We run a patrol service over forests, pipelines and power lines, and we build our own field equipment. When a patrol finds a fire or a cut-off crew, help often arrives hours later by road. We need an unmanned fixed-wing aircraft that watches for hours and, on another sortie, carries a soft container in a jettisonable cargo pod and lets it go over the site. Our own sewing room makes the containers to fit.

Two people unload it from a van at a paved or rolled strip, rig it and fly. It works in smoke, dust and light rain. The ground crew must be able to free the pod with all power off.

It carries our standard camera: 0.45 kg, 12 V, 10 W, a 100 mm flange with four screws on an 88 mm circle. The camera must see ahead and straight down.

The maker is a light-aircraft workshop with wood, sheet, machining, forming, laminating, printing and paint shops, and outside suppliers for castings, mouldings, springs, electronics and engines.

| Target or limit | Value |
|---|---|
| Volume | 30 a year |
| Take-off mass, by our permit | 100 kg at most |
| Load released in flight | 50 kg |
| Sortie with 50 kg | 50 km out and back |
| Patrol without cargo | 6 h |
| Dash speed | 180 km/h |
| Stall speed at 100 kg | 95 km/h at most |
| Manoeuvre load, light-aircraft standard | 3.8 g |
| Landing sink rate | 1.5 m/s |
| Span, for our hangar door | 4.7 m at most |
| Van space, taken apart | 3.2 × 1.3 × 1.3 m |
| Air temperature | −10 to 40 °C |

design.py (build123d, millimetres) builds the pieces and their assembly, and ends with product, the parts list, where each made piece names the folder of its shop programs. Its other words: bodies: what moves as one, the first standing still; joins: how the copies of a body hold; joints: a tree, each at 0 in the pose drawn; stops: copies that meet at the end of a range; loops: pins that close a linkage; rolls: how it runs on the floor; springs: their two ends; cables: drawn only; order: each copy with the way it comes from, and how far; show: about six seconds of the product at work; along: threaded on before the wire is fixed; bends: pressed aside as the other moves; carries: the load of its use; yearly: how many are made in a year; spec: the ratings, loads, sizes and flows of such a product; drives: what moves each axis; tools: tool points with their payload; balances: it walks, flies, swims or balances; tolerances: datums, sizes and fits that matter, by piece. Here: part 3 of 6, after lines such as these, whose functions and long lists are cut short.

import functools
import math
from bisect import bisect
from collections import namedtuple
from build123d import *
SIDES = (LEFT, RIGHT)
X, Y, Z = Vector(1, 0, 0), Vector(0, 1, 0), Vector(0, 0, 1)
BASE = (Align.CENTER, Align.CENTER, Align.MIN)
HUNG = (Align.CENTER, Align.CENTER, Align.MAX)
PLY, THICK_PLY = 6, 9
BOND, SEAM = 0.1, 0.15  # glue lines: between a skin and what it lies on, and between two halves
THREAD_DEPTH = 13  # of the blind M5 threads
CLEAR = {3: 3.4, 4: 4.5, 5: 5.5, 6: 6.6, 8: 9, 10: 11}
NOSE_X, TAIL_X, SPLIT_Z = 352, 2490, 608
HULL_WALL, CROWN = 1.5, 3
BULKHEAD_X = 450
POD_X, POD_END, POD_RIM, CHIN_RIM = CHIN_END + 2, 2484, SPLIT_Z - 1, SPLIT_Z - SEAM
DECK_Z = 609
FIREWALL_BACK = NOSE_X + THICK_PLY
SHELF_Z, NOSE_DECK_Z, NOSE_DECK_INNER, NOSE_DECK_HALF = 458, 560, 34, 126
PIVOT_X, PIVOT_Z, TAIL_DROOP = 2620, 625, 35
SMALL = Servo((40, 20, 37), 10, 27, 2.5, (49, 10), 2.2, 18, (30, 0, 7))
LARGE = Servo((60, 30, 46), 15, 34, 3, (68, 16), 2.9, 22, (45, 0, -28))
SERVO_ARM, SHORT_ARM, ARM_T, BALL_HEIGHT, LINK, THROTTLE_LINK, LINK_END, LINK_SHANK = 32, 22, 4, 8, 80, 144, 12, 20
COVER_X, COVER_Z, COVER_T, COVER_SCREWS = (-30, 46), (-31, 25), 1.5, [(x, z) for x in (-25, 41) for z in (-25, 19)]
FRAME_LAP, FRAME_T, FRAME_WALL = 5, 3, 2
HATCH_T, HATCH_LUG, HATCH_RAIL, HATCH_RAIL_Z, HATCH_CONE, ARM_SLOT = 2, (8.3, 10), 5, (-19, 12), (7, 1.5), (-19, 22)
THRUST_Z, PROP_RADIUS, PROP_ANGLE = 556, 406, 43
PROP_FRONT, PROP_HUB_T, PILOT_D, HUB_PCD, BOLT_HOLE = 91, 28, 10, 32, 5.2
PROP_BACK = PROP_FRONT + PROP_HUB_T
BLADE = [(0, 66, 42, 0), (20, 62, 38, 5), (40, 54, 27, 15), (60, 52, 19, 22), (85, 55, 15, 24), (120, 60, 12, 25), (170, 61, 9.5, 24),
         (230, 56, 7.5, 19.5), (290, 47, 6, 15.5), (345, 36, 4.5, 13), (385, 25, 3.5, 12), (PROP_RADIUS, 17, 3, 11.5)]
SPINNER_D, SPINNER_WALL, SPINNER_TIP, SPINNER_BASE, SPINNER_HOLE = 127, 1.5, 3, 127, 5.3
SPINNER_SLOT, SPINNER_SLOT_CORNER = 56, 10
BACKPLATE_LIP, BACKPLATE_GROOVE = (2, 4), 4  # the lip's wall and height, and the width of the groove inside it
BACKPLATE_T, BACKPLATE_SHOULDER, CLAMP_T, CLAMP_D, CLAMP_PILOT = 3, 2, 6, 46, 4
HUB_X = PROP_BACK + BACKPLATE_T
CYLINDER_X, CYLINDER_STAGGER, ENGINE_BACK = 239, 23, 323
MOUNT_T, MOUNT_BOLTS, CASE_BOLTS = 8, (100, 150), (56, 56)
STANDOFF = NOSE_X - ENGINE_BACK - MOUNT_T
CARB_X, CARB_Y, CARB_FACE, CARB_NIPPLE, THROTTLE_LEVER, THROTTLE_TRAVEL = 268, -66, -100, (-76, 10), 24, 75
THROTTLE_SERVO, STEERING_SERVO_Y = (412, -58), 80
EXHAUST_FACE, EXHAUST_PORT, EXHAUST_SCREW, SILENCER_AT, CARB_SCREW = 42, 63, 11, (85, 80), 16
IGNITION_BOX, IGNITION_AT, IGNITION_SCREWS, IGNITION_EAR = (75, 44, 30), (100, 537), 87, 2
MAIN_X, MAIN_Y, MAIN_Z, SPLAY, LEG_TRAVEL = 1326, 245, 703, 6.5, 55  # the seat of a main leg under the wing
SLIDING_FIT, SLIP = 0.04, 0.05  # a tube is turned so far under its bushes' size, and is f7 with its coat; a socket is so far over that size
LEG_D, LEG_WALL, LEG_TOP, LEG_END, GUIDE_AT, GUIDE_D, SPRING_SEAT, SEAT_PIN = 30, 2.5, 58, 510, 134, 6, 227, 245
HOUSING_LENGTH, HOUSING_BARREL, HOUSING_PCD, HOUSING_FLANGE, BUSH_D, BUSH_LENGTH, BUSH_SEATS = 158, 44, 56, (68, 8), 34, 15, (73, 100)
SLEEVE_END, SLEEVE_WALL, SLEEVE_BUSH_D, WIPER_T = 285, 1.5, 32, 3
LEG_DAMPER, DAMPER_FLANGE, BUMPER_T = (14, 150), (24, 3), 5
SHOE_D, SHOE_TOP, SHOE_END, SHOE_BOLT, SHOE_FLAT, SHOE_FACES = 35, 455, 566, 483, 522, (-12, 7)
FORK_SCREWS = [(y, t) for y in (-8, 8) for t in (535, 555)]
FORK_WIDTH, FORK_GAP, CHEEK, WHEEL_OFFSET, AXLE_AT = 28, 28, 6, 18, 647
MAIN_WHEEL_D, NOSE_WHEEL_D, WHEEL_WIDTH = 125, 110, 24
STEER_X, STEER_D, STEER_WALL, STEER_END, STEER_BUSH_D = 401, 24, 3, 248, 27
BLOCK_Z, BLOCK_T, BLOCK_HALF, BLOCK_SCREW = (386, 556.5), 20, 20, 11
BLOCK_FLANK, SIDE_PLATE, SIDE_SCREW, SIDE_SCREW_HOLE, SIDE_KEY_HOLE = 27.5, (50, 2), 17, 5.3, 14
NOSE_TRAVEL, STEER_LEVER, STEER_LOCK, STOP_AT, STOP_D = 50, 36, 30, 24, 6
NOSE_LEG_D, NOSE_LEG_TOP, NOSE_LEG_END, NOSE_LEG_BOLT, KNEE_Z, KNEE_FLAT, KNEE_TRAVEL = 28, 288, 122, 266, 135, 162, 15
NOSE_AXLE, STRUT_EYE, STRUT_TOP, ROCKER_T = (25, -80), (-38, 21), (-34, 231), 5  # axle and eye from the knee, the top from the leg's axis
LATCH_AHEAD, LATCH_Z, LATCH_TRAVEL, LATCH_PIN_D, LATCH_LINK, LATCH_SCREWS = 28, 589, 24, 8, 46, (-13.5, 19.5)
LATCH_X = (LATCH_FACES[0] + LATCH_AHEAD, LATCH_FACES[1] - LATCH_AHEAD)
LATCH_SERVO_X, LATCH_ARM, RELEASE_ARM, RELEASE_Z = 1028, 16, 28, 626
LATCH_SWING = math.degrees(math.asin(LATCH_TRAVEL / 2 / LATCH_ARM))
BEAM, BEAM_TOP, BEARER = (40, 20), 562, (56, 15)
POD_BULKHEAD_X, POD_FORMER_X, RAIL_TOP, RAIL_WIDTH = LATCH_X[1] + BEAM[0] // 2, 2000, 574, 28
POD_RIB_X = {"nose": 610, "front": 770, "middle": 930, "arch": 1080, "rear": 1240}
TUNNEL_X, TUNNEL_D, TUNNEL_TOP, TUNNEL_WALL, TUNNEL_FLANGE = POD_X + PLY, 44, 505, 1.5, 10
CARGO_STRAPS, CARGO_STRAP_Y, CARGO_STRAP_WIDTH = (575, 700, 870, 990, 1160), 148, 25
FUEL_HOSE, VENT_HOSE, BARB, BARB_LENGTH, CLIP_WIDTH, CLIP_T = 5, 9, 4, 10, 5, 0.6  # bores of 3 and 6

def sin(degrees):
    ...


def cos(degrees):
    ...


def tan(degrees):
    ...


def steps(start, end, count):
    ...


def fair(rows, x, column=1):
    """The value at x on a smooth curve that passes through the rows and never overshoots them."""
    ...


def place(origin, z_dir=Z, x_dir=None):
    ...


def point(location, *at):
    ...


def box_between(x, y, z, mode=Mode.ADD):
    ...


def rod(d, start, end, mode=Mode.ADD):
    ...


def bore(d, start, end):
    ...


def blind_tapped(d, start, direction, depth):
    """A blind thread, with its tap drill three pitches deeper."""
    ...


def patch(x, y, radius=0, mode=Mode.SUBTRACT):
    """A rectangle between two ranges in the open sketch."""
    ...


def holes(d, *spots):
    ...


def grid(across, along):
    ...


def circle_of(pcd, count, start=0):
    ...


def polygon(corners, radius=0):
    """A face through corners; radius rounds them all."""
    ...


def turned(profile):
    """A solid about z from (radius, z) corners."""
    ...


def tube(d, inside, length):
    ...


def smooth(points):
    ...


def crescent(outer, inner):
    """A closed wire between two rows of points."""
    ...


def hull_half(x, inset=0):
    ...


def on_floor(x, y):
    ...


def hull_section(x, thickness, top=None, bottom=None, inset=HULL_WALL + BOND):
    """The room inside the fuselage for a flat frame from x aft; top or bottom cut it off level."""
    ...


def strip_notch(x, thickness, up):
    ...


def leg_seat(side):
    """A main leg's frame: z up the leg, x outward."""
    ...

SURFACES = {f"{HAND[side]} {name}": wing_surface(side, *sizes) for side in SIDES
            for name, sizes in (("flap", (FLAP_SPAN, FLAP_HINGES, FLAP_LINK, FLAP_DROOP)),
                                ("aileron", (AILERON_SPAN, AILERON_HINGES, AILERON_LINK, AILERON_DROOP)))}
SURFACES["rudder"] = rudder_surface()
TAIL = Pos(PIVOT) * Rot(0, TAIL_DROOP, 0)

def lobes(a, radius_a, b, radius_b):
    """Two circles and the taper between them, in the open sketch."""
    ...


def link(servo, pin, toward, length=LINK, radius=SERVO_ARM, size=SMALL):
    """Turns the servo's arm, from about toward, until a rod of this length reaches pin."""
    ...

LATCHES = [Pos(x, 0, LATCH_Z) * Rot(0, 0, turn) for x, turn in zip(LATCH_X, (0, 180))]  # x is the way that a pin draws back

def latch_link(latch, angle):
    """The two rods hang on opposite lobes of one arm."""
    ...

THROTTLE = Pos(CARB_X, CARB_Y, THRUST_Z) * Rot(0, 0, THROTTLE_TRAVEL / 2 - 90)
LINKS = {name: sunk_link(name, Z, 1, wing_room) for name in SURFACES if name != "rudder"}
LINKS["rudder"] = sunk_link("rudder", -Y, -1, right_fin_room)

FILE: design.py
LINKS["elevator"] = link(place((PIVOT_X - LINK, ARM_T / 2 - SMALL.top, SPLIT_Z + SMALL.case[1] / 2), Y, -X), point(TAIL, 0, 0, -SERVO_ARM), -60)
LINKS["throttle"] = link(place((*THROTTLE_SERVO, NOSE_DECK_Z + PLY), Z, -X), point(THROTTLE, THROTTLE_LEVER, 0, 0), 90, THROTTLE_LINK)
LINKS["steering"] = link(place((STEER_X + STEER_LEVER - SHORT_ARM, STEERING_SERVO_Y, NOSE_DECK_Z + PLY), Z, Y), (STEER_X + STEER_LEVER, 0, 0), -90,
                         radius=SHORT_ARM, size=LARGE)
LINKS["front latch"], LINKS["rear latch"] = (latch_link(latch, angle - LATCH_SWING) for latch, angle in zip(LATCHES, (180, 0)))
LATCH_NAMES = ["front latch", "rear latch"]
FRAMED, COVERED, SMALL_SERVOS, LARGE_SERVOS = list(SURFACES), [*SURFACES, "elevator"], [*SURFACES, "elevator", "throttle"], ["steering", "front latch"]


def servo_case(size):
    length, width, height = size.case
    with BuildPart() as piece:
        with BuildSketch(Plane.XY.offset(-size.below)):
            with Locations((size.shaft, 0)):
                RectangleRounded(length, width, 2)
        extrude(amount=height)
        with BuildSketch():
            with Locations((size.shaft, 0)):
                RectangleRounded(size.holes[0] + 6, width - 1, 2)
                holes(size.screw + 0.2, *grid(*size.holes))
        extrude(amount=size.tab)
        rod(0.7 * width, (0, 0, 0), (0, 0, size.top - ARM_T - 1))
        bore(6.05, (0, 0, 2), (0, 0, size.top))
    return piece.part


def make_servo():
    return servo_case(SMALL)


def make_large_servo():
    return servo_case(LARGE)


def output_arm(size, *ends):
    with BuildPart() as piece:
        with BuildSketch(Plane.XY.offset(size.top - ARM_T)):
            for end in ends:
                lobes((0, 0), 6.5, end, 4)
            holes(3, *ends)
        extrude(amount=ARM_T)
        rod(6, (0, 0, 2.05), (0, 0, size.top))
    return piece.part


def make_servo_arm():
    return output_arm(SMALL, (SERVO_ARM, 0))


def make_short_arm():
    return output_arm(LARGE, (SHORT_ARM, 0))


def make_cross_arm():
    """Its short lobes work the pins; the wire of the hand release hangs on a long one."""
    return output_arm(LARGE, *[end for side in SIDES for end in ((side * LATCH_ARM, 0), (0, side * RELEASE_ARM))])


LATCH_ROD_D, LATCH_ROD_THREAD = 6, 14


def latch_rod(name):
    length = LINKS[name].length - 2 * LINK_END
    with BuildPart() as piece:
        rod(3, (0, 0, 0), (0, 0, -length))
        rod(LATCH_ROD_D, (0, 0, -LATCH_ROD_THREAD), (0, 0, LATCH_ROD_THREAD - length))
    return piece.part


SERVO_HALF = SMALL.case[1] / 2
CASE_X, TAB_X = ([SMALL.shaft + end * length / 2 for end in SIDES] for length in (SMALL.case[0], SMALL.holes[0] + 6))
LUGS_X = [(face + end * 0.2, face + end * (0.2 + HATCH_LUG[0])) for face, end in zip(CASE_X, SIDES)]
RAILS_X = [(tab + end * 0.4, edge - end * 2) for tab, edge, end in zip(TAB_X, COVER_X, SIDES)]


def hatch_cone(x, z):
    (d, height), at = HATCH_CONE, place((x, -SERVO_HALF, z), Y)
    return at * turned([(0, -0.5), (d / 2, -0.5), (d / 2, 0), (d / 2 - height, height), (0, height)])


@functools.cache
def servo_room():
    """The pocket that takes a hatch with its servo, arm, lead and screws."""
    mouth, back = -SERVO_HALF - 1, SERVO_HALF + 0.3
    with BuildPart(mode=Mode.PRIVATE) as room:
        box_between((CASE_X[0] - 0.5, CASE_X[1] + 0.5), (mouth, back), (-SMALL.below - 0.5, 10.5))
        box_between((LUGS_X[0][1] - 0.5, LUGS_X[1][1] + 0.5), (mouth, back), (-HATCH_LUG[1] - 0.5, SMALL.tab + 2.5))
        for (inner, outer), end in zip(RAILS_X, SIDES):
            box_between((inner - end * 0.4, outer + end * 0.4), (mouth, HATCH_RAIL + 0.4 - SERVO_HALF), (HATCH_RAIL_Z[0] - 0.4, HATCH_RAIL_Z[1] + 0.4))
        box_between((-18, 18), (mouth, 8), (10, SMALL.top + 2))
        box_between((SMALL.lead[0], COVER_X[1] - 2), (-3, 5), (SMALL.lead[2] - 3, SMALL.lead[2] + 3))
        for x, z in COVER_SCREWS:
            rod(2.3, (x, mouth, z), (x, 4, z))
            add(hatch_cone(x, z))
    return room.part


def servo_cradle():
    """The walls round that pocket, and the posts for the hatch's screws."""
    with BuildPart(mode=Mode.PRIVATE) as cradle:
        box_between((LUGS_X[0][1] - 0.5 - FRAME_WALL, LUGS_X[1][1] + 0.5 + FRAME_WALL), (-SERVO_HALF, SERVO_HALF + 0.3 + FRAME_WALL),
                    (-SMALL.below - 0.5 - FRAME_WALL, SMALL.top + 2 + FRAME_WALL))
        box_between(COVER_X, (-SERVO_HALF, HATCH_RAIL + FRAME_WALL - SERVO_HALF), [z for _, z in COVER_SCREWS])
        for x, z in COVER_SCREWS:
            rod(9, (x, -SERVO_HALF, z), (x, 3, z))
    return cradle.part


def make_servo_frame():
    with BuildPart() as piece:
        box_between((COVER_X[0] - FRAME_LAP, COVER_X[1] + FRAME_LAP), (-SERVO_HALF, FRAME_T - SERVO_HALF), (COVER_Z[0] - FRAME_LAP, COVER_Z[1] + FRAME_LAP))
        fillet(piece.edges().filter_by(Axis.Y), 8)
        add(servo_cradle())
        add(servo_room(), mode=Mode.SUBTRACT)
    return piece.part


def make_servo_cover():
    """The hatch that carries a servo, in the servo's frame."""
    with BuildPart() as piece:
        with BuildSketch(Plane.XZ.offset(SERVO_HALF)):
            patch(COVER_X, COVER_Z, 4.5, Mode.ADD)
            patch(ARM_SLOT, (SMALL.top - ARM_T - 1.5, SMALL.top + 1.5), 2)
        extrude(amount=HATCH_T)
        chamfer(piece.faces().sort_by(Axis.Y)[0].outer_wire().edges(), 0.7)
        for lug, rail in zip(LUGS_X, RAILS_X):
            box_between(lug, (-SERVO_HALF, SERVO_HALF - 1), (-HATCH_LUG[1], 0))
            box_between(rail, (-SERVO_HALF, HATCH_RAIL - SERVO_HALF), HATCH_RAIL_Z)
        for x, y in grid(*SMALL.holes):
            bore(round(0.75 * SMALL.screw, 1), (SMALL.shaft + x, y, 0), (SMALL.shaft + x, y, -HATCH_LUG[1]))
        for x, z in COVER_SCREWS:
            add(hatch_cone(x, z))
            bore(3.1, (x, -SERVO_HALF - HATCH_T, z), (x, 0, z))
    return piece.part


def cover_place(name):
    """On the outside of a hatch, with z outward."""
    return LINKS[name].servo * Pos(0, -SERVO_HALF - HATCH_T, 0) * Rot(90, 0, 0)


def make_link_end():
    with BuildPart() as piece:
        Cylinder(5.5, 5)
        rod(5, (3, 0, 0), (LINK_SHANK, 0, 0))
        bore(3, (LINK_END - 2, 0, 0), (LINK_SHANK, 0, 0))
        Cylinder(3.53, 5, mode=Mode.SUBTRACT)
    return piece.part


def make_link_ball():
    """The ball of a link, with its collars"""
    half = BALL_HEIGHT / 2
    return turned([(1.55, -half), (3, -half), (4, -2.9), (4, -2.55), (3.5, -2.55), (3.5, 2.55), (4, 2.55), (4, 2.9), (3, half), (1.55, half)])


# ---------------------------------------------------------------- engine, propeller and spinner

ENGINE = Pos(0, 0, THRUST_Z)
BANKS = (ENGINE * Pos(CYLINDER_X, 0, 0), ENGINE * Pos(CYLINDER_X + CYLINDER_STAGGER, 0, 0) * Rot(180, 0, 0))
CRANK_NOSE, JOURNAL_D, PLUG_TIP = 168, 20, 160


def on_shaft(x):
    """A frame that turns with the propeller: z forward, x along a blade."""
    return place((x, 0, THRUST_Z), -X, (0, sin(PROP_ANGLE), cos(PROP_ANGLE)))


def engine_cylinder():
    with BuildPart(mode=Mode.PRIVATE) as cylinder:
        with BuildSketch():
            RectangleRounded(74, 66, 10)
        extrude(amount=50)
        add(turned([(0, 40), (33, 40), (33, 126), (44, 128), (44, 133), (38, 142), (24, 148), (0, 149)]))
        for x in (-30, 30):  # transfer ports
            with BuildSketch(Plane.XY.offset(49)):
                with Locations((x, 0)):
                    RectangleRounded(24, 40, 9)
            extrude(amount=28)
        for k, size in enumerate((92, 100, 104, 106, 106, 106, 104)):
            with BuildSketch(Plane.XY.offset(76 + 8.2 * k)):
                RectangleRounded(size, size - 6, 36)
            extrude(amount=2.4)
        for y in (-28, -20, -12, 12, 20, 28):  # between the fins of the head
            box_between((-50, 50), (y - 2.4, y + 2.4), (134, 160), Mode.SUBTRACT)
        with Locations(*[(x, y, 49) for x, y in grid(58, 50)]):
            Cylinder(4, 6, align=BASE)
        box_between((-24, 24), (0, EXHAUST_FACE), (EXHAUST_PORT - 10, EXHAUST_PORT + 10))
        for x in (-EXHAUST_SCREW, EXHAUST_SCREW):
            bore(5, (x, EXHAUST_FACE - 15, EXHAUST_PORT), (x, EXHAUST_FACE, EXHAUST_PORT))
        with BuildSketch(Plane.XY.offset(147)):  # spark plug, M10 x 1
            RegularPolygon(8, 6)
        extrude(amount=6)
        rod(7, (0, 0, 150), (0, 0, PLUG_TIP))
    return cylinder.part


def make_engine():
    """An opposed twin with its cylinders upright."""
    with BuildPart() as piece:
        add(Rot(0, 90, 0) * turned([(0, CRANK_NOSE), (22, CRANK_NOSE), (22, 188), (25, 190), (28, 200), (39, 208), (39, 302), (43, 305),
                                    (43, ENGINE_BACK), (0, ENGINE_BACK)]))
        for turn in (45, 135):
            extrude(Rot(turn, 0, 0) * polygon([(180, -20), (206, -38), (206, 38), (180, 20)]), 2, both=True)
        add([ENGINE.inverse() * bank * engine_cylinder() for bank in BANKS])
        box_between((CARB_X - 24, CARB_X + 24), (-44, 0), (-22, 22))
        for y, z in grid(*CASE_BOLTS):
            rod(13, (215, y, z), (ENGINE_BACK, y, z))
            bore(6, (ENGINE_BACK - 16, y, z), (ENGINE_BACK, y, z))
        for x in (CARB_X - CARB_SCREW, CARB_X + CARB_SCREW):
            bore(5, (x, -44, 0), (x, -28, 0))
        bore(JOURNAL_D + 0.05, (CRANK_NOSE, 0, 0), (225, 0, 0))
    return piece.part


def make_crankshaft():
    """The engine's shaft with its propeller hub, from the hub's face."""
    hub, pilot = CRANK_NOSE - 1.5 - HUB_X, HUB_X - PROP_FRONT + CLAMP_PILOT
    with BuildPart() as piece:
        add(turned([(0, pilot), (PILOT_D / 2 - 0.8, pilot), (PILOT_D / 2 - 0.02, pilot - 0.8), (PILOT_D / 2 - 0.02, 0), (22, 0), (22, -hub),
                    (JOURNAL_D / 2, -hub), (JOURNAL_D / 2, HUB_X - 224.95), (0, HUB_X - 224.95)]))
        with Locations(*circle_of(HUB_PCD, 6)):
            Cylinder(2.5, 18, align=HUNG, mode=Mode.SUBTRACT)
    return piece.part


def make_silencer():
    y, z = SILENCER_AT
    outlet, stack = Vector(33, y + 15, z - 6), Vector(0, cos(5), -sin(5))
    with BuildPart() as piece:
        with BuildSketch(Plane.YZ.offset(-70)):
            with Locations(SILENCER_AT):
                SlotOverall(70, 60, rotation=90)
        extrude(amount=124)
        fillet(piece.edges().group_by(Axis.X)[0] + piece.edges().group_by(Axis.X)[-1], 4)
        with BuildSketch(Plane.YZ.offset(-65)):  # the seam of its end cap
            with Locations(SILENCER_AT):
                SlotOverall(71.5, 61.5, rotation=90)
        extrude(amount=3)
        box_between((-23, 23), (EXHAUST_FACE, y - 10), (EXHAUST_PORT - 9, EXHAUST_PORT + 9))
        rod(24, outlet, outlet + stack * 40)
        rod(32, outlet + stack * 32, outlet + stack * 165)
        rod(35, outlet + stack * 34, outlet + stack * 44)  # the stack's clamp, and its screw
        rod(5, outlet + stack * 39, outlet + stack * 39 + Z * 30)
        bore(29, outlet + stack * 40, outlet + stack * 166)
        for x in (-EXHAUST_SCREW, EXHAUST_SCREW):
            bore(CLEAR[5], (x, 0, EXHAUST_PORT), (x, y, EXHAUST_PORT))
            bore(9.5, (x, EXHAUST_FACE + 8, EXHAUST_PORT), (x, y + 29, EXHAUST_PORT))
    return piece.part


def carb_screws(start, end):
    for x in (CARB_X - CARB_SCREW, CARB_X + CARB_SCREW):
        bore(CLEAR[5], (x, start, 0), (x, end, 0))


def make_carburettor():
    with BuildPart() as piece:
        box_between((CARB_X - 23, CARB_X + 23), (CARB_FACE, -44), (-20, 20))
        fillet(piece.edges().filter_by(Axis.Y), 6)
        rod(14, (CARB_X, CARB_Y, 0), (CARB_X, CARB_Y, 23))
        rod(BARB, (CARB_X, *CARB_NIPPLE), (CARB_X + 23 + BARB_LENGTH, *CARB_NIPPLE))
        bore(6.05, (CARB_X, CARB_Y, 0), (CARB_X, CARB_Y, 23))
        bore(20, (CARB_X, CARB_FACE, 0), (CARB_X, CARB_FACE + 20, 0))
        carb_screws(CARB_FACE, -44)
    return piece.part


LEVER_TOP = NOSE_DECK_Z + PLY + SMALL.top - THRUST_Z


def make_throttle_lever():
    with BuildPart() as piece:
        with BuildSketch(Plane.XY.offset(LEVER_TOP - ARM_T)):
            lobes((0, 0), 6, (THROTTLE_LEVER, 0), 4)
            holes(3, (THROTTLE_LEVER, 0))
        extrude(amount=ARM_T)
        rod(6, (0, 0, 0.05), (0, 0, LEVER_TOP))
    return piece.part


CARB_PLATE_T, FILTER_DEPTH = 3, 18


def make_carburettor_plate():
    """Screens the intake from the exhaust; drawn along x and up from the thrust line."""
    with BuildPart() as piece:
        with BuildSketch():
            add(polygon([(166, -34), (248, -34), (296, -27), (349, -21), (349, 16), (296, 37), (246, 49), (166, 7)], 5))
            add(polygon([(302, 2), (311, 2), (311, 24), (302, 27)], 1.5), mode=Mode.SUBTRACT)
            add(polygon([(317, 1), (338, 0), (338, 14), (317, 22)], 1.5), mode=Mode.SUBTRACT)
            holes(22, (CARB_X, 0))
            holes(CLEAR[5], (CARB_X - CARB_SCREW, 0), (CARB_X + CARB_SCREW, 0))
        extrude(amount=CARB_PLATE_T)
    return piece.part


def make_air_filter():
    face = CARB_FACE - CARB_PLATE_T
    with BuildPart() as piece:
        box_between((CARB_X - 26, CARB_X + 24), (face - FILTER_DEPTH, face), (-28, 46))
        fillet(piece.edges().filter_by(Axis.Y), 8)
        fillet(piece.edges().group_by(Axis.Y)[0], 4)
        carb_screws(face - FILTER_DEPTH, face)
        for x in (CARB_X - CARB_SCREW, CARB_X + CARB_SCREW):
            bore(9.5, (x, face - FILTER_DEPTH, 0), (x, face - 9, 0))
        bore(20, (CARB_X, face, 0), (CARB_X, face - 12, 0))
    return piece.part


IGNITION = place((NOSE_X, *IGNITION_AT), -X, Z)


def make_ignition_box():
    """Stands in front of the firewall, so that its screened plug leads pass no wall"""
    with BuildPart() as piece:
        add(cased(IGNITION_BOX))
        with BuildSketch():
            RectangleRounded(IGNITION_SCREWS + 11, 20, 4)
            holes(CLEAR[4], *[(end * IGNITION_SCREWS / 2, 0) for end in SIDES])
        extrude(amount=IGNITION_EAR)
    return piece.part


def make_engine_plate():
    with BuildPart() as piece:
        with BuildSketch():
            Circle(52)
            for y, z in grid(*MOUNT_BOLTS):
                lobes((y * 0.4, z * 0.35), 17, (y, z), 10)
            holes(48, (0, 0))
            holes(CLEAR[6], *grid(*CASE_BOLTS), *grid(*MOUNT_BOLTS))
        extrude(amount=MOUNT_T)
    return piece.part


def make_standoff():
    """Tapped, so that its bolt stays on the firewall as a stud when the engine comes off."""
    return tube(16, 6, STANDOFF)


def blade_section(radius, count=24):
    """(y, z) round the blade."""
    length, thick, angle = (fair(BLADE, radius, column) for column in (1, 2, 3))
    egg = math.tanh(radius / 50)
    found = []
    for turn in steps(0, 360, count)[:-1]:
        along, up = length / 2 * cos(turn), thick / 2 * sin(turn) * (1 + 0.3 * egg * cos(turn)) + egg ** 2 * length * 0.03 * (0.5 - cos(turn) ** 2)
        found.append((along * cos(angle) - up * sin(angle), PROP_HUB_T / 2 + along * sin(angle) + up * cos(angle)))
    return found


BLADE_STATIONS = [0, 10, 20, 30, 40, 51, 64, 80, 100, 125, 155, 190, 230, 270, 310, 345, 378, PROP_RADIUS]


def blade():
    rings = [[(radius, y, z) for y, z in blade_section(radius)] for radius in BLADE_STATIONS]
    return Solid.make_loft([Wire([smooth(ring[:len(ring) // 2 + 1]), smooth([*ring[len(ring) // 2:], ring[0]])]) for ring in rings])


def make_propeller():
    with BuildPart() as piece:
        with PolarLocations(0, 2):
            add(blade())
        Box(3 * PROP_RADIUS, 100, PROP_HUB_T, align=BASE, mode=Mode.INTERSECT)
        Hole(PILOT_D / 2)
        with Locations(*circle_of(HUB_PCD, 6)):
            Hole(BOLT_HOLE / 2)
    return piece.part


SPINNER_LENGTH, SPINNER_SKIRT, SPINNER_FLAT = SPINNER_BASE - SPINNER_TIP, 8, 4.4


def spinner_inside(count=24):
    """(r, z) of the mandrel, from the tip (z = 0) aft: a flat, an ogive and a skirt."""
    radius, end = SPINNER_D / 2 - SPINNER_WALL, SPINNER_LENGTH - SPINNER_SKIRT
    arc = Edge.make_three_point_arc((SPINNER_FLAT, SPINNER_WALL), (46.5, 66), (radius, end))
    return [(0, SPINNER_WALL), *[tuple(arc @ s)[:2] for s in steps(0, 1, count)], (radius, SPINNER_LENGTH)]


SPINNER_SLOT_DEPTH = SPINNER_BASE - PROP_FRONT + 2


def make_spinner():
    """Held by the backplate's lip, it sees 72 MPa at 7,000 rpm, at the corners of its slots: a quarter of what it yields at."""
    inside = spinner_inside(2)
    outside = [(SPINNER_FLAT + 0.7, 0), (inside[2][0] + SPINNER_WALL * cos(27), inside[2][1] - SPINNER_WALL * sin(27)),
               (SPINNER_D / 2, inside[3][1] - 0.1)]
    with BuildPart() as piece:
        with BuildSketch(Plane.XZ):
            with BuildLine():
                ThreePointArc(*inside[1:4])
                Polyline(inside[3], inside[4], (SPINNER_D / 2, SPINNER_LENGTH), outside[2])
                ThreePointArc(*outside)
                Polyline(outside[0], (SPINNER_HOLE / 2, 0), (SPINNER_HOLE / 2, SPINNER_WALL), inside[1])
            make_face()
        revolve(axis=Axis.Z)
        with BuildSketch(Plane.YZ):
            patch((-SPINNER_SLOT / 2, SPINNER_SLOT / 2), (SPINNER_LENGTH - SPINNER_SLOT_DEPTH, 2 * SPINNER_LENGTH), SPINNER_SLOT_CORNER, Mode.ADD)
        extrude(amount=SPINNER_D, both=True, mode=Mode.SUBTRACT)
    return piece.part


LIP_BORE = SPINNER_D + 0.1
BACKPLATE_D, BACKPLATE_RIM, BACKPLATE_SEAT = LIP_BORE + 2 * BACKPLATE_LIP[0], 3, SPINNER_BASE - PROP_BACK
BACKPLATE_HOLLOW = LIP_BORE - 2 * (BACKPLATE_GROOVE + BACKPLATE_RIM)


def make_backplate():
    """The screw in the tip draws the spinner's skirt into a groove, whose lip centres it and holds its two flaps in at speed."""
    outer, lip, boss, hollow = BACKPLATE_D / 2, LIP_BORE / 2, LIP_BORE / 2 - BACKPLATE_GROOVE, BACKPLATE_HOLLOW / 2
    crest, back = BACKPLATE_LIP[1] - BACKPLATE_SEAT, -BACKPLATE_SEAT - BACKPLATE_SHOULDER
    with BuildPart() as piece:
        add(turned([(0, 0), (boss - 0.5, 0), (boss, -0.5), (boss, -BACKPLATE_SEAT), (lip, -BACKPLATE_SEAT), (lip, crest - 0.5), (lip + 0.5, crest),
                    (outer, crest), (outer, back), (hollow, back), (hollow, -BACKPLATE_T), (0, -BACKPLATE_T)]))
        Hole(PILOT_D / 2)
        with Locations(*circle_of(HUB_PCD, 6)):
            Hole(CLEAR[5] / 2)
    return piece.part


CLAMP_LENGTH = PROP_FRONT - SPINNER_TIP - SPINNER_WALL
CLAMP_PROFILE = [(4, CLAMP_LENGTH), (4.3, CLAMP_LENGTH - 0.3), (9, CLAMP_LENGTH - 22), (9, CLAMP_T), (CLAMP_D / 2 - 0.5, CLAMP_T),
                 (CLAMP_D / 2, CLAMP_T - 0.5), (CLAMP_D / 2, 0)]


def make_propeller_clamp():
    """Centred on the crank's pilot, it clamps the propeller's hub; its post carries the spinner's tip."""
    with BuildPart() as piece:
        add(turned([(0, CLAMP_LENGTH), *CLAMP_PROFILE, (0, 0)]))
        blind_tapped(5, (0, 0, CLAMP_LENGTH), -Z, THREAD_DEPTH)
        bore(PILOT_D, (0, 0, 0), (0, 0, CLAMP_PILOT + 1))
        bore(PILOT_D - 0.2, (0, 0, 0), (0, 0, CLAMP_PILOT + 3))
        with Locations(*circle_of(HUB_PCD, 6)):
            Hole(CLEAR[5] / 2)
    return piece.part


# ---------------------------------------------------------------- main gear, in the frame of a leg's seat

HOUSING_PROFILE = [(19.5, -HOUSING_LENGTH), (20, 0.5 - HOUSING_LENGTH), (20, -GUIDE_AT - 10), (HOUSING_BARREL / 2, -GUIDE_AT - 8),
                   (HOUSING_BARREL / 2, -HOUSING_FLANGE[1]), (HOUSING_FLANGE[0] / 2, -HOUSING_FLANGE[1]), (HOUSING_FLANGE[0] / 2, 0)]
HOUSING_BORE = LEG_D + 1


def make_leg_housing():
    seat, free, socket = BUSH_D / 2, HOUSING_BORE / 2, BUSH_D / 2 + 0.05
    with BuildPart() as piece:
        add(turned([*HOUSING_PROFILE, (seat + 0.5, 0), (seat, -0.5), (seat, -BUSH_SEATS[0]), (free, -BUSH_SEATS[0]), (free, -BUSH_SEATS[1]),
                    (socket, -BUSH_SEATS[1]), (socket, 0.5 - HOUSING_LENGTH), (socket + 0.5, -HOUSING_LENGTH)]))
        with Locations(*circle_of(HOUSING_PCD, 4, 45)):
            Cylinder(CLEAR[5] / 2, HOUSING_FLANGE[1], align=HUNG, mode=Mode.SUBTRACT)
        bore(8, (-30, 0, -GUIDE_AT), (30, 0, -GUIDE_AT))
    return piece.part


SLEEVE_SEAT = SLEEVE_END - WIPER_T - BUSH_LENGTH


def make_guide_sleeve():
    """Bonded into the housing; it is the upper part of the black leg, and carries the lower bush."""
    outer, free, seat = BUSH_D / 2, BUSH_D / 2 - SLEEVE_WALL, SLEEVE_BUSH_D / 2
    with BuildPart() as piece:
        add(turned([(outer, -BUSH_SEATS[1]), (outer, -SLEEVE_END), (seat + 0.3, -SLEEVE_END), (seat, 0.3 - SLEEVE_END), (seat, -SLEEVE_SEAT),
                    (free, -SLEEVE_SEAT), (free, -BUSH_SEATS[1])]))
        bore(GUIDE_D + 0.2, (-BUSH_D, 0, -GUIDE_AT), (BUSH_D, 0, -GUIDE_AT))
    return piece.part


def make_leg_tube():
    """Turned to f7; its guide slots lie on the sides, and stay between the two bushes. Carbon in the real leg"""
    with BuildPart() as piece:
        with Locations((0, 0, -LEG_END)):
            add(tube(LEG_D - SLIDING_FIT, LEG_D - 2 * LEG_WALL, LEG_END - LEG_TOP))
        with BuildSketch(Plane.YZ):
            with Locations((0, -GUIDE_AT - LEG_TRAVEL / 2)):
                SlotCenterToCenter(LEG_TRAVEL, GUIDE_D + 0.1, rotation=90)
        extrude(amount=LEG_D, both=True, mode=Mode.SUBTRACT)
        bore(5.1, (0, -LEG_D, -SEAT_PIN), (0, LEG_D, -SEAT_PIN))
        bore(5.1, (-LEG_D, 0, -SHOE_BOLT), (LEG_D, 0, -SHOE_BOLT))
    return piece.part


SEAT_D, SEAT_LENGTH, SEAT_THREAD, SEAT_PIN_LENGTH, PRESSED_5 = LEG_D - 2 * LEG_WALL - 0.4, 25, 10, 28, 4.97


def make_spring_seat():
    """Screwed to the damper's rod; a cross pin, hidden by the guide sleeve, hands its load to the tube."""
    with BuildPart() as piece:
        Cylinder(SEAT_D / 2, SEAT_LENGTH, align=HUNG)
        chamfer(piece.edges().sort_by(Axis.Z)[-1], 0.5)
        blind_tapped(5, (0, 0, 0), -Z, SEAT_THREAD)
        bore(PRESSED_5, *[(0, side * SEAT_D, SPRING_SEAT - SEAT_PIN) for side in SIDES])
    return piece.part


# 26 N/mm, from 160 N to 1,590 N: a full load sinks a leg by 6. Spring and damper take 65 J a leg; its share of a landing at 1.8 m/s is 50 J
LEG_SPRING = {"wire": 4.8, "outer": 24.2, "active_coils": 28.5, "free_length": 230, "fitted_length": SPRING_SEAT - DAMPER_FLANGE[1]}


def coil(spring):
    return tube(spring["outer"], spring["outer"] - 2 * spring["wire"], spring["fitted_length"])


def make_leg_spring():
    return coil(LEG_SPRING)


def make_leg_damper():
    """Lies inside the spring, which presses its flange against the gear plate."""
    (d, length), (flange, flange_t) = LEG_DAMPER, DAMPER_FLANGE
    return turned([(0, 0), (flange / 2, 0), (flange / 2, -flange_t), (d / 2, -flange_t), (d / 2, -length), (2.53, -length), (2.53, 6 - length),
                   (5.03, 6 - length), (5.03, LEG_TRAVEL + 16 - length), (0, LEG_TRAVEL + 16 - length)])


def make_leg_damper_rod():
    piston, end = 14 - LEG_DAMPER[1], 2 - SEAT_THREAD - SPRING_SEAT
    return turned([(0, piston), (5, piston), (5, piston - 6), (2.5, piston - 6), (2.5, end), (0, end)])


def make_leg_shoe():
    socket = (LEG_D + SLIP) / 2
    with BuildPart() as piece:
        add(turned([(0, -SHOE_END), (SHOE_D / 2, -SHOE_END), (SHOE_D / 2, -SHOE_TOP - 0.5), (SHOE_D / 2 - 0.5, -SHOE_TOP), (socket + 0.5, -SHOE_TOP),
                    (socket, -SHOE_TOP - 0.5), (socket, -LEG_END), (0, -LEG_END)]))
        for face, out in zip(SHOE_FACES, SIDES):
            box_between((face, out * SHOE_D), (-SHOE_D, SHOE_D), (-SHOE_END, -SHOE_FLAT), Mode.SUBTRACT)
        bore(5.1, (-SHOE_D, 0, -SHOE_BOLT), (SHOE_D, 0, -SHOE_BOLT))
        for y, t in FORK_SCREWS:
            bore(CLEAR[4], (-SHOE_D, y, -t), (SHOE_D, y, -t))
    return piece.part


FORK_TANG, FORK_CROWN, FORK_END, FORK_CORNER = 14, (SHOE_END + 1, 580), AXLE_AT + 13, 4.5


def fork_outline():
    """Drawn outward (x) and up the leg."""
    inner, outer = ([WHEEL_OFFSET + side * (FORK_GAP / 2 + extra) for side in SIDES] for extra in (0, CHEEK))
    back, front, (shoulder, crotch) = SHOE_FACES[1], SHOE_FACES[1] + FORK_TANG, FORK_CROWN
    with BuildSketch(mode=Mode.PRIVATE) as outline:
        add(polygon([(x, -t) for x, t in ((back, SHOE_FLAT + 1), (back, shoulder + 4), (outer[0], shoulder + 4), (outer[0], FORK_END),
                                          (inner[0], FORK_END), (inner[0], crotch), (inner[1], crotch), (inner[1], FORK_END),
                                          (outer[1], FORK_END), (outer[1], shoulder + 7), (outer[1] - 5, shoulder + 1), (front, shoulder + 1),
                                          (front, SHOE_FLAT + 7), (front - 6, SHOE_FLAT + 1))]))
        fillet([outline.vertices().sort_by_distance((x, -t))[0]
                for x, t in ((back, shoulder + 4), (inner[0], crotch), (inner[1], crotch), (front, shoulder + 1))], FORK_CORNER)
    return outline.sketch


def make_fork():
    with BuildPart() as piece:
        extrude(Plane.XZ * fork_outline(), FORK_WIDTH / 2, both=True)
        bore(8.1, (-20, 0, -AXLE_AT), (60, 0, -AXLE_AT))
        for y, t in FORK_SCREWS:
            bore(4, (0, y, -t), (40, y, -t))
    return piece.part

def wheel(d):
    radius, half = d / 2, WHEEL_WIDTH / 2
    rim, seat = radius - 19, 11 - 0.02  # grips the outer ring of a 608 bearing
    with BuildPart() as piece:
        with BuildSketch(Plane.XZ) as section:
            add(polygon([(seat, -half), (16, -half), (18, -6), (rim - 2, -6), (rim, -half), (radius, -half), (radius, half), (rim, half),
                         (rim - 2, 6), (18, 6), (16, half), (seat, half), (seat, half - 7), (9.5, half - 7), (9.5, 7 - half), (seat, 7 - half)]))
            fillet(section.vertices().group_by(Axis.X)[-1], half - 0.5)
        revolve(axis=Axis.Z)
        with BuildSketch():
            with PolarLocations(0, 10):
                add(polygon([(20, -3.4), (rim - 4, 3 - (rim - 4) * tan(18)), (rim - 4, (rim - 4) * tan(18) - 3), (20, 3.4)], 2.5))
        extrude(amount=half, both=True, mode=Mode.SUBTRACT)
    return piece.part


def make_main_wheel():
    return wheel(MAIN_WHEEL_D)


def make_nose_wheel():
    return wheel(NOSE_WHEEL_D)


def make_bearing_spacer():
    return tube(12, 8.2, WHEEL_WIDTH - 14)


def make_axle_spacer():
    return tube(12, 8.2, (FORK_GAP - WHEEL_WIDTH) / 2)


GUIDE_THREAD, GUIDE_TIP = (HOUSING_BARREL - BUSH_D) / 2 - 0.2, (HOUSING_BARREL - LEG_D) / 2 + LEG_WALL


def make_guide_screw():
    with BuildPart() as piece:
        add(turned([(0, 5), (5.5, 5), (6, 4.5), (6, 0), (4, 0), (4, -GUIDE_THREAD), (GUIDE_D / 2, -GUIDE_THREAD), (GUIDE_D / 2, -GUIDE_TIP),
                    (0, -GUIDE_TIP)]))
        box_between((-6, 6), (-1, 1), (3, 5), Mode.SUBTRACT)
    return piece.part


# ---------------------------------------------------------------- nose gear
# The black tube slides up against a coil spring, and the trailing link pulls on its strut: 59 at the wheel. The two springs take 85 J and
# the bumper 3 J more; the nose's share of a landing at 1.8 m/s is 71 J at 100 kg, and 77 J with full tank and full pod together.
# The axle trails the steering axis by 25, and by 45 at the knee's stop, so that a side force turns the wheel into line.
# A parked tyre that slides turns the leg with 8 N m, which the servo holds

NOSE = Pos(STEER_X, 0, 0)
KNEE = Vector(STEER_X, 0, KNEE_Z)
STEER_ARM_TOP, STEER_ARM_T, STEER_HUB = NOSE_DECK_Z + PLY + LARGE.top, 10, 38
BUSH_FLANGE, SPRING_WASHER, NOSE_BUMPER, BUMPER_SQUEEZE = 1.4, (44, 25, 4), (33, 27, 15), 4
COLLAR_T, COLLAR_FLANGE, COLLAR_GUIDE, COLLAR_NECK = 16, (48, 4), 34, 28  # the bumper is stretched over the neck
COLLAR_Z, WASHER_Z = BLOCK_Z[0] + BLOCK_T + BUSH_FLANGE, BLOCK_Z[1] - BUSH_FLANGE - SPRING_WASHER[2]
COLLAR_TOP = WASHER_Z - NOSE_TRAVEL - COLLAR_Z
BUMPER_SEAT = COLLAR_TOP + BUMPER_SQUEEZE - NOSE_BUMPER[2]
COLLAR_BOLT, STEER_PIN, STEER_TOP = COLLAR_Z + 6.5, STEER_ARM_TOP - STEER_ARM_T / 2, STEER_ARM_TOP + 4
# 47 N/mm, from 250 N to 2,610 N; a full load puts 470 N on the nose
NOSE_SPRING = {"wire": 7, "outer": 49, "active_coils": 7, "free_length": 133, "fitted_length": round(WASHER_Z - COLLAR_Z - COLLAR_T, 1)}
STRUT_HEAD, STRUT_FOOT = Vector(STEER_X + STRUT_TOP[0], 0, STRUT_TOP[1]), KNEE + Vector(STRUT_EYE[0], 0, STRUT_EYE[1])
STRUT, STRUT_LENGTH, STRUT_SEAT, FOOT_EYE = place(STRUT_HEAD, STRUT_HEAD - STRUT_FOOT, X), (STRUT_HEAD - STRUT_FOOT).length, 12, 9
DIE_SPRING_D, DIE_SPRING_BORE, DIE_SPRING_FITTED = 20, 10, 49.5  # ISO 10243, 51 long when free
STRUT_STROKE = (STRUT_HEAD - point(Pos(KNEE) * Rot(0, -KNEE_TRAVEL, 0), STRUT_FOOT - KNEE)).length - STRUT_LENGTH
AXLES = [*(leg_seat(side) * Pos(WHEEL_OFFSET, 0, -AXLE_AT) * Rot(0, 90, 0) for side in SIDES),
         place(KNEE + Vector(NOSE_AXLE[0], 0, NOSE_AXLE[1]), -Y)]


BLOCK_ENDS = (FIREWALL_BACK - STEER_X, BULKHEAD_X - STEER_X)
SIDE_SCREWS = [(end * SIDE_SCREW, z + BLOCK_T / 2) for z in BLOCK_Z for end in SIDES]


def make_steering_block():
    """Carries the nose leg between firewall and bulkhead; its flanks hold the side plates clear of the spring and the cross bolt"""
    flank = [(BLOCK_ENDS[0], BLOCK_HALF), *((end * SIDE_PLATE[0] / 2, BLOCK_FLANK) for end in SIDES), (BLOCK_ENDS[1], BLOCK_HALF)]
    with BuildPart() as piece:
        with BuildSketch():
            add(polygon([*flank, *[(x, -y) for x, y in flank[::-1]]]))
            holes(STEER_BUSH_D, (0, 0))
            holes(5, (-STOP_AT, 0))
        extrude(amount=BLOCK_T)
        for face, inward in zip(BLOCK_ENDS, (X, -X)):
            for side in SIDES:
                blind_tapped(5, (face, side * BLOCK_SCREW, BLOCK_T / 2), inward, THREAD_DEPTH)
        for side in SIDES:
            for end in SIDES:
                blind_tapped(5, (end * SIDE_SCREW, side * BLOCK_FLANK, BLOCK_T / 2), Y * -side, THREAD_DEPTH)
    return piece.part


def make_side_plate():
    """A pair joins the two steering blocks into one frame, which takes the wheel's drag; the large hole passes the cross bolt and its key"""
    width, thickness = SIDE_PLATE
    with BuildPart() as piece:
        with BuildSketch():
            patch((-width / 2, width / 2), (BLOCK_Z[0], BLOCK_Z[1] + BLOCK_T), 2, Mode.ADD)
            holes(SIDE_SCREW_HOLE, *SIDE_SCREWS)
            holes(SIDE_KEY_HOLE, (0, COLLAR_BOLT))
        extrude(amount=thickness)
    return piece.part


STEER_SLOT, STEER_PIN_LENGTH = (NOSE_TRAVEL + 1, 5.1), 36


def make_steering_tube():
    """Turned to f7 for its bushes; its slots slide past the pin of the steering arm."""
    with BuildPart() as piece:
        with Locations((0, 0, STEER_END)):
            add(tube(STEER_D - SLIDING_FIT, STEER_D - 2 * STEER_WALL, STEER_TOP - STEER_END))
        with BuildSketch(Plane.XZ):
            with Locations((0, STEER_PIN - NOSE_TRAVEL / 2)):
                SlotCenterToCenter(*STEER_SLOT, rotation=90)
        extrude(amount=STEER_D, both=True, mode=Mode.SUBTRACT)
        for z in (NOSE_LEG_BOLT, COLLAR_BOLT):
            bore(5.1, (0, -STEER_D, z), (0, STEER_D, z))
    return piece.part


def make_thrust_collar():
    """Carries the nose's weight into the spring. In flight it lies on the lower block; its neck guides the spring, holds the bumper and ends the stroke."""
    inner, hub, flange, guide, neck = (d / 2 for d in (STEER_D + SLIP, STEER_HUB, COLLAR_FLANGE[0], COLLAR_GUIDE, COLLAR_NECK))
    under = COLLAR_T - COLLAR_FLANGE[1]
    with BuildPart() as piece:
        add(turned([(inner, 0), (hub, 0), (hub, under), (flange, under), (flange, COLLAR_T), (guide, COLLAR_T), (guide, BUMPER_SEAT), (neck, BUMPER_SEAT),
                    (neck, COLLAR_TOP), (inner, COLLAR_TOP)]))
        bore(5.1, *[(0, side * STEER_HUB, COLLAR_BOLT - COLLAR_Z) for side in SIDES])
    return piece.part


def make_nose_spring():
    return coil(NOSE_SPRING)


def make_nose_damper():
    """Stands in the tube on the collar's bolt, and brakes the rebound."""
    foot, top = STEER_D / 2 - STEER_WALL - 0.1, STEER_PIN - COLLAR_BOLT - NOSE_TRAVEL - 10
    with BuildPart() as piece:
        add(turned([(0, -6), (foot, -6), (foot, 6), (7, 6), (7, top), (2.03, top), (2.03, top - 6), (5.03, top - 6),
                    (5.03, top - NOSE_TRAVEL - 16), (0, top - NOSE_TRAVEL - 16)]))
        bore(5.1, (0, -STEER_D, 0), (0, STEER_D, 0))
    return piece.part


def make_nose_damper_rod():
    piston = -NOSE_TRAVEL - 18
    with BuildPart() as piece:
        add(turned([(0, 0), (2, 0), (2, piston), (5, piston), (5, piston - 6), (0, piston - 6)]))
        rod(10, (0, -7.5, 0), (0, 7.5, 0))
        bore(PRESSED_5, (0, -8, 0), (0, 8, 0))
    return piece.part


def stop_slot():
    with BuildSketch(mode=Mode.PRIVATE) as slot:
        with BuildLine():
            path = CenterArc((0, 0), STOP_AT, 180 - STEER_LOCK, 2 * STEER_LOCK)
        SlotArc(path, STOP_D + 0.1)
    return slot.sketch


def make_steering_arm():
    """Stays level while the tube slides; a shoulder screw in its curved slot holds it down and stops the steering."""
    half, back, tip = STEER_HUB / 2, -STOP_AT - 9, STEER_LEVER + 6
    with BuildPart() as piece:
        with BuildSketch():
            add(polygon([(back, -half), (10, -half), (tip, -4.5), (tip, 4.5), (10, half), (back, half)], 5))
            add(stop_slot(), mode=Mode.SUBTRACT)
            holes(STEER_D + 0.1, (0, 0))
            holes(3, (STEER_LEVER, 0))
        extrude(amount=STEER_ARM_T)
        bore(PRESSED_5, (0, -STEER_HUB, STEER_ARM_T / 2), (0, STEER_HUB, STEER_ARM_T / 2))
    return piece.part


def make_stop_screw():
    """From the foot of its shoulder."""
    with BuildPart() as piece:
        with Locations((0, 0, 12)):
            add(socket_screw(STOP_D, 12, [(5, 0), (5, 4.5)], 3))
        rod(5, (0, 0, 0), (0, 0, -9.5))
    return piece.part


KNEE_BORE, KNEE_HALF = 14, FORK_GAP / 2 - 1


def make_nose_leg():
    radius, socket = NOSE_LEG_D / 2, (STEER_D + SLIP) / 2
    with BuildPart() as piece:
        add(turned([(0, NOSE_LEG_END), (radius, NOSE_LEG_END), (radius, NOSE_LEG_TOP - 0.5), (radius - 0.5, NOSE_LEG_TOP),
                    (socket + 0.5, NOSE_LEG_TOP), (socket, NOSE_LEG_TOP - 0.5), (socket, STEER_END), (0, STEER_END)]))
        for side in SIDES:
            box_between((-radius, radius), (side * KNEE_HALF, side * NOSE_LEG_D), (NOSE_LEG_END, KNEE_FLAT), Mode.SUBTRACT)
        bore(KNEE_BORE, (0, -NOSE_LEG_D, KNEE_Z), (0, NOSE_LEG_D, KNEE_Z))
        bore(5.1, (0, -NOSE_LEG_D, NOSE_LEG_BOLT), (0, NOSE_LEG_D, NOSE_LEG_BOLT))
        bore(CLEAR[5], *[(side * NOSE_LEG_D, 0, STRUT_TOP[1] + LUG_SCREW) for side in SIDES])
    return piece.part


def make_rocker():
    """One cheek of the trailing link, about the knee."""
    elbow = (10, -12)
    with BuildPart() as piece:
        with BuildSketch():
            lobes((0, 0), 13, STRUT_EYE, 7)
            lobes((0, 0), 13, elbow, 12)
            lobes(elbow, 12, NOSE_AXLE, 10)
            holes(8.1, (0, 0), NOSE_AXLE)
            holes(5.1, STRUT_EYE)
        extrude(amount=ROCKER_T)
    return piece.part


def make_knee_sleeve():
    return tube(11.96, 8.2, FORK_GAP)


LUG_HALF, LUG_Z, LUG_NOSE, LUG_SLOPE, LUG_FORK, LUG_SCREW = 6, (-7, 12), (-6, 0, 4), 22, 8, 5


def make_strut_lug():
    leg = -STRUT_TOP[0]
    with BuildPart() as piece:
        with BuildSketch(Plane.XY.offset(LUG_Z[0])):
            patch((LUG_NOSE[0], leg - 10), (-LUG_HALF, LUG_HALF), mode=Mode.ADD)
            holes(NOSE_LEG_D, (leg, 0))
            SlotOverall(2 * LUG_FORK, 5, mode=Mode.SUBTRACT)
            patch((-leg, 0), (-2.5, 2.5))
        extrude(amount=LUG_Z[1] - LUG_Z[0])
        split(bisect_by=Plane(LUG_NOSE, z_dir=(-sin(LUG_SLOPE), 0, cos(LUG_SLOPE))), keep=Keep.BOTTOM)
        bore(5.1, (0, -LUG_HALF, 0), (0, LUG_HALF, 0))
        bore(5, (LUG_FORK - 2, 0, LUG_SCREW), (leg, 0, LUG_SCREW))
    return piece.part


# The strut is pulled: the damper's stem hangs on the lug and bears the spring from below, and the barrel presses on it from above
STEM_D, STEM_EYE, STEM_FLANGE, PISTON = 9.8, 5.5, (22, 2.5), (36, 42)
BARREL_D, BARREL_CAP, BARREL_BORES = 25, 3, (10.2, 20.5, 22.2)
FOOT_TOP, FOOT_THREAD = STRUT_SEAT + DIE_SPRING_FITTED + STEM_FLANGE[1], 6
FOOT_LENGTH = round(STRUT_LENGTH - FOOT_TOP + FOOT_EYE)
BARREL_STEP = FOOT_TOP - STEM_FLANGE[1] - STRUT_STROKE


def make_damper():
    """Its flange stops on the foot and on the barrel's step, so that the piston never strikes."""
    stem, flange, seat, floor = STEM_D / 2, STEM_FLANGE[0] / 2, STEM_FLANGE[1] - FOOT_TOP, -PISTON[1] - STRUT_STROKE - 1
    with BuildPart() as piece:
        add(turned([(0, STEM_EYE), (stem - 2, STEM_EYE), (stem, STEM_EYE - 2), (stem, seat), (flange, seat), (flange, -FOOT_TOP), (2.03, -FOOT_TOP),
                    (2.03, floor), (3.63, floor), (3.63, 1 - PISTON[0]), (0, 1 - PISTON[0])]))
        for side in SIDES:
            box_between((-STEM_D, STEM_D), (side * 2.4, side * STEM_D), (LUG_Z[0] - 1, STEM_D), Mode.SUBTRACT)
        bore(5.05, (0, -3, 0), (0, 3, 0))
    return piece.part


def make_damper_rod():
    end = -FOOT_TOP - FOOT_THREAD
    return turned([(0, -PISTON[0]), (3.6, -PISTON[0]), (3.6, -PISTON[1]), (2, -PISTON[1]), (2, end), (0, end)])


def make_strut_spring():
    return tube(DIE_SPRING_D, DIE_SPRING_BORE, DIE_SPRING_FITTED)


def make_strut_barrel():
    """Bonded on the foot; the sleeve passes through both."""
    outer, top, end = BARREL_D / 2, BARREL_CAP - STRUT_SEAT, -FOOT_TOP - FOOT_LENGTH
    guide, spring, mouth = (d / 2 for d in BARREL_BORES)
    with BuildPart() as piece:
        add(turned([(guide, top), (outer - 1, top), (outer, top - 1), (outer, end), (mouth, end), (mouth, -BARREL_STEP), (spring, -BARREL_STEP),
                    (spring, -STRUT_SEAT), (guide, -STRUT_SEAT)]))
        bore(8.1, *[(0, side * BARREL_D, -STRUT_LENGTH) for side in SIDES])
    return piece.part


def make_strut_foot():
    eye, radius = FOOT_TOP - STRUT_LENGTH, BARREL_BORES[2] / 2 - 0.03
    with BuildPart() as piece:
        add(turned([(0, 0), (radius - 0.5, 0), (radius, -0.5), (radius, -FOOT_LENGTH), (0, -FOOT_LENGTH)]))
        blind_tapped(4, (0, 0, 0), -Z, -eye)
        bore(8.1, (0, -20, eye), (0, 20, eye))
    return piece.part


def make_strut_sleeve():
    """Clamped between the rockers; the strut's foot turns on it."""
    return tube(8, 5.2, FORK_GAP)


def make_strut_spacer():
    return tube(12, 8.2, (FORK_GAP - BARREL_D) / 2 - 0.1)


# ---------------------------------------------------------------- cargo pod, tank and avionics

def pod_wall(x, top=POD_RIM, *windows):
    with BuildPart() as piece:
        with BuildSketch():
            add(hull_section(x, PLY, top=top))
            if POD_X < x < POD_END - PLY:
                strip_notch(x, PLY, -1)
            for window in windows:
                patch(*window, 10)
        extrude(amount=PLY)
    return piece.part


def make_pod_front():
    """Notched, so that it passes the latch block and the nose wheel."""
    return pod_wall(POD_X, POD_RIM, ((-20, 20), (BEAM_TOP + 4, 2 * POD_RIM)), ((-TUNNEL_D / 2, TUNNEL_D / 2), (0, TUNNEL_TOP)))


def make_wheel_tunnel():
    """Closes the notch for the nose wheel; it is bonded behind the pod's front wall, and stands on the floor."""
    radius = TUNNEL_D / 2
    with BuildPart() as piece:
        Cylinder(radius + TUNNEL_WALL, TUNNEL_TOP + TUNNEL_WALL, align=BASE)
        Box(2 * TUNNEL_WALL, TUNNEL_D + 2 * TUNNEL_FLANGE, TUNNEL_TOP + TUNNEL_FLANGE, align=BASE)
        Cylinder(radius, TUNNEL_TOP, align=BASE, mode=Mode.SUBTRACT)
        split(bisect_by=Plane.YZ)
        for side in SIDES:
            spot, out = on_floor(TUNNEL_X + radius / 2, side * radius)
            split(bisect_by=Plane(spot - X * TUNNEL_X - out * BOND, z_dir=-out))
    return piece.part


def make_pod_bulkhead():
    """The cargo's rear stop."""
    return pod_wall(POD_BULKHEAD_X, RAIL_TOP, *[((y - 22, y + 22), (430, 515)) for y in (-80, 0, 80)])


def make_pod_former():
    return pod_wall(POD_FORMER_X, 600, ((-82, 82), (476, 575)))


def make_pod_end():
    return pod_wall(POD_END - PLY)


def pod_beam(x):
    length = 2 * math.floor(min(hull_half(x + end * BEAM[0] / 2, HULL_WALL + BOND) for end in SIDES) * 2) / 2
    with BuildPart() as piece:
        Box(BEAM[0], length, BEAM[1], align=HUNG)
        Hole(CLEAR[10] / 2)
    return piece.part


def make_front_beam():
    return pod_beam(LATCH_X[0])


def make_rear_beam():
    return pod_beam(LATCH_X[1])


def make_pod_rail():
    """Stiffens the side of the cargo bay; the straps pass through its slots."""
    outer = [(x, hull_half(x, HULL_WALL + BOND)) for x in steps(POD_X + PLY, POD_BULKHEAD_X, 24)]
    with BuildPart() as piece:
        with BuildSketch():
            add(Face(crescent(outer, [(x, y - RAIL_WIDTH) for x, y in outer])))
            for x in CARGO_STRAPS:
                patch((x - CARGO_STRAP_WIDTH / 2 - 1, x + CARGO_STRAP_WIDTH / 2 + 1), (CARGO_STRAP_Y - 1, CARGO_STRAP_Y + 4))
        extrude(amount=PLY, dir=Z)
    return piece.part


def pod_rib(name):
    """Carries the floor under the cargo, and hangs it on the sides."""
    x = POD_RIB_X[name]
    with BuildPart() as piece:
        with BuildSketch():
            add(hull_section(x, THICK_PLY, top=RAIL_TOP - PLY))
            add(hull_section(x, THICK_PLY, top=SPLIT_Z, inset=HULL_WALL + BOND + RAIL_WIDTH), mode=Mode.SUBTRACT)
            strip_notch(x, THICK_PLY, -1)
        extrude(amount=THICK_PLY)
    return piece.part


def make_nose_pod_rib():
    return pod_rib("nose")


def make_front_pod_rib():
    return pod_rib("front")


def make_middle_pod_rib():
    return pod_rib("middle")


def make_arch_pod_rib():
    return pod_rib("arch")


def make_rear_pod_rib():
    return pod_rib("rear")


EYE_D, EYE_BOLT, LATCH_BUSH = 20, 60, (10, LATCH_PIN_D + 0.02, 12)


def make_eye_bolt():
    half = LATCH_BUSH[2] / 2
    with BuildPart() as piece:
        rod(EYE_D, (-half, 0, 0), (half, 0, 0))
        rod(10, (0, 0, -EYE_BOLT), (0, 0, -7))
        bore(LATCH_BUSH[0], (-half, 0, 0), (half, 0, 0))
    return piece.part


LATCH_ENDS, LATCH_HALF, LATCH_FOOT, LATCH_JAW, LATCH_FUNNEL, LATCH_THREAD = (-20, 32), 10, -12, 7, 5, 9
LATCH_TOP = DECK_Z - LATCH_Z
LATCH_BUSHES = (-LATCH_JAW - LATCH_BUSH[2], LATCH_JAW, LATCH_ENDS[1] - LATCH_BUSH[2])


def make_latch_block():
    """Hangs under the deck. Its mouth leads the eye in, and its bridge stops the eye on the line of the pin."""
    bridge = EYE_D / 2 + 1
    mouth = [(LATCH_JAW + LATCH_FUNNEL, LATCH_FOOT), (LATCH_JAW, LATCH_FOOT + LATCH_FUNNEL), (LATCH_JAW, bridge)]
    with BuildPart() as piece:
        with BuildSketch(Plane.XZ) as outline:
            patch(LATCH_ENDS, (LATCH_FOOT, LATCH_TOP), mode=Mode.ADD)
            add(polygon([*mouth, *[(-x, z) for x, z in mouth[::-1]]]), mode=Mode.SUBTRACT)
            fillet(outline.vertices().filter_by_position(Axis.Y, bridge - 1, bridge + 1), 3)
        extrude(amount=LATCH_HALF, both=True)
        bore(LATCH_BUSH[0], *[(x, 0, 0) for x in LATCH_ENDS])
        for x in LATCH_SCREWS:
            blind_tapped(5, (x, 0, LATCH_TOP), -Z, LATCH_THREAD)
    return piece.part
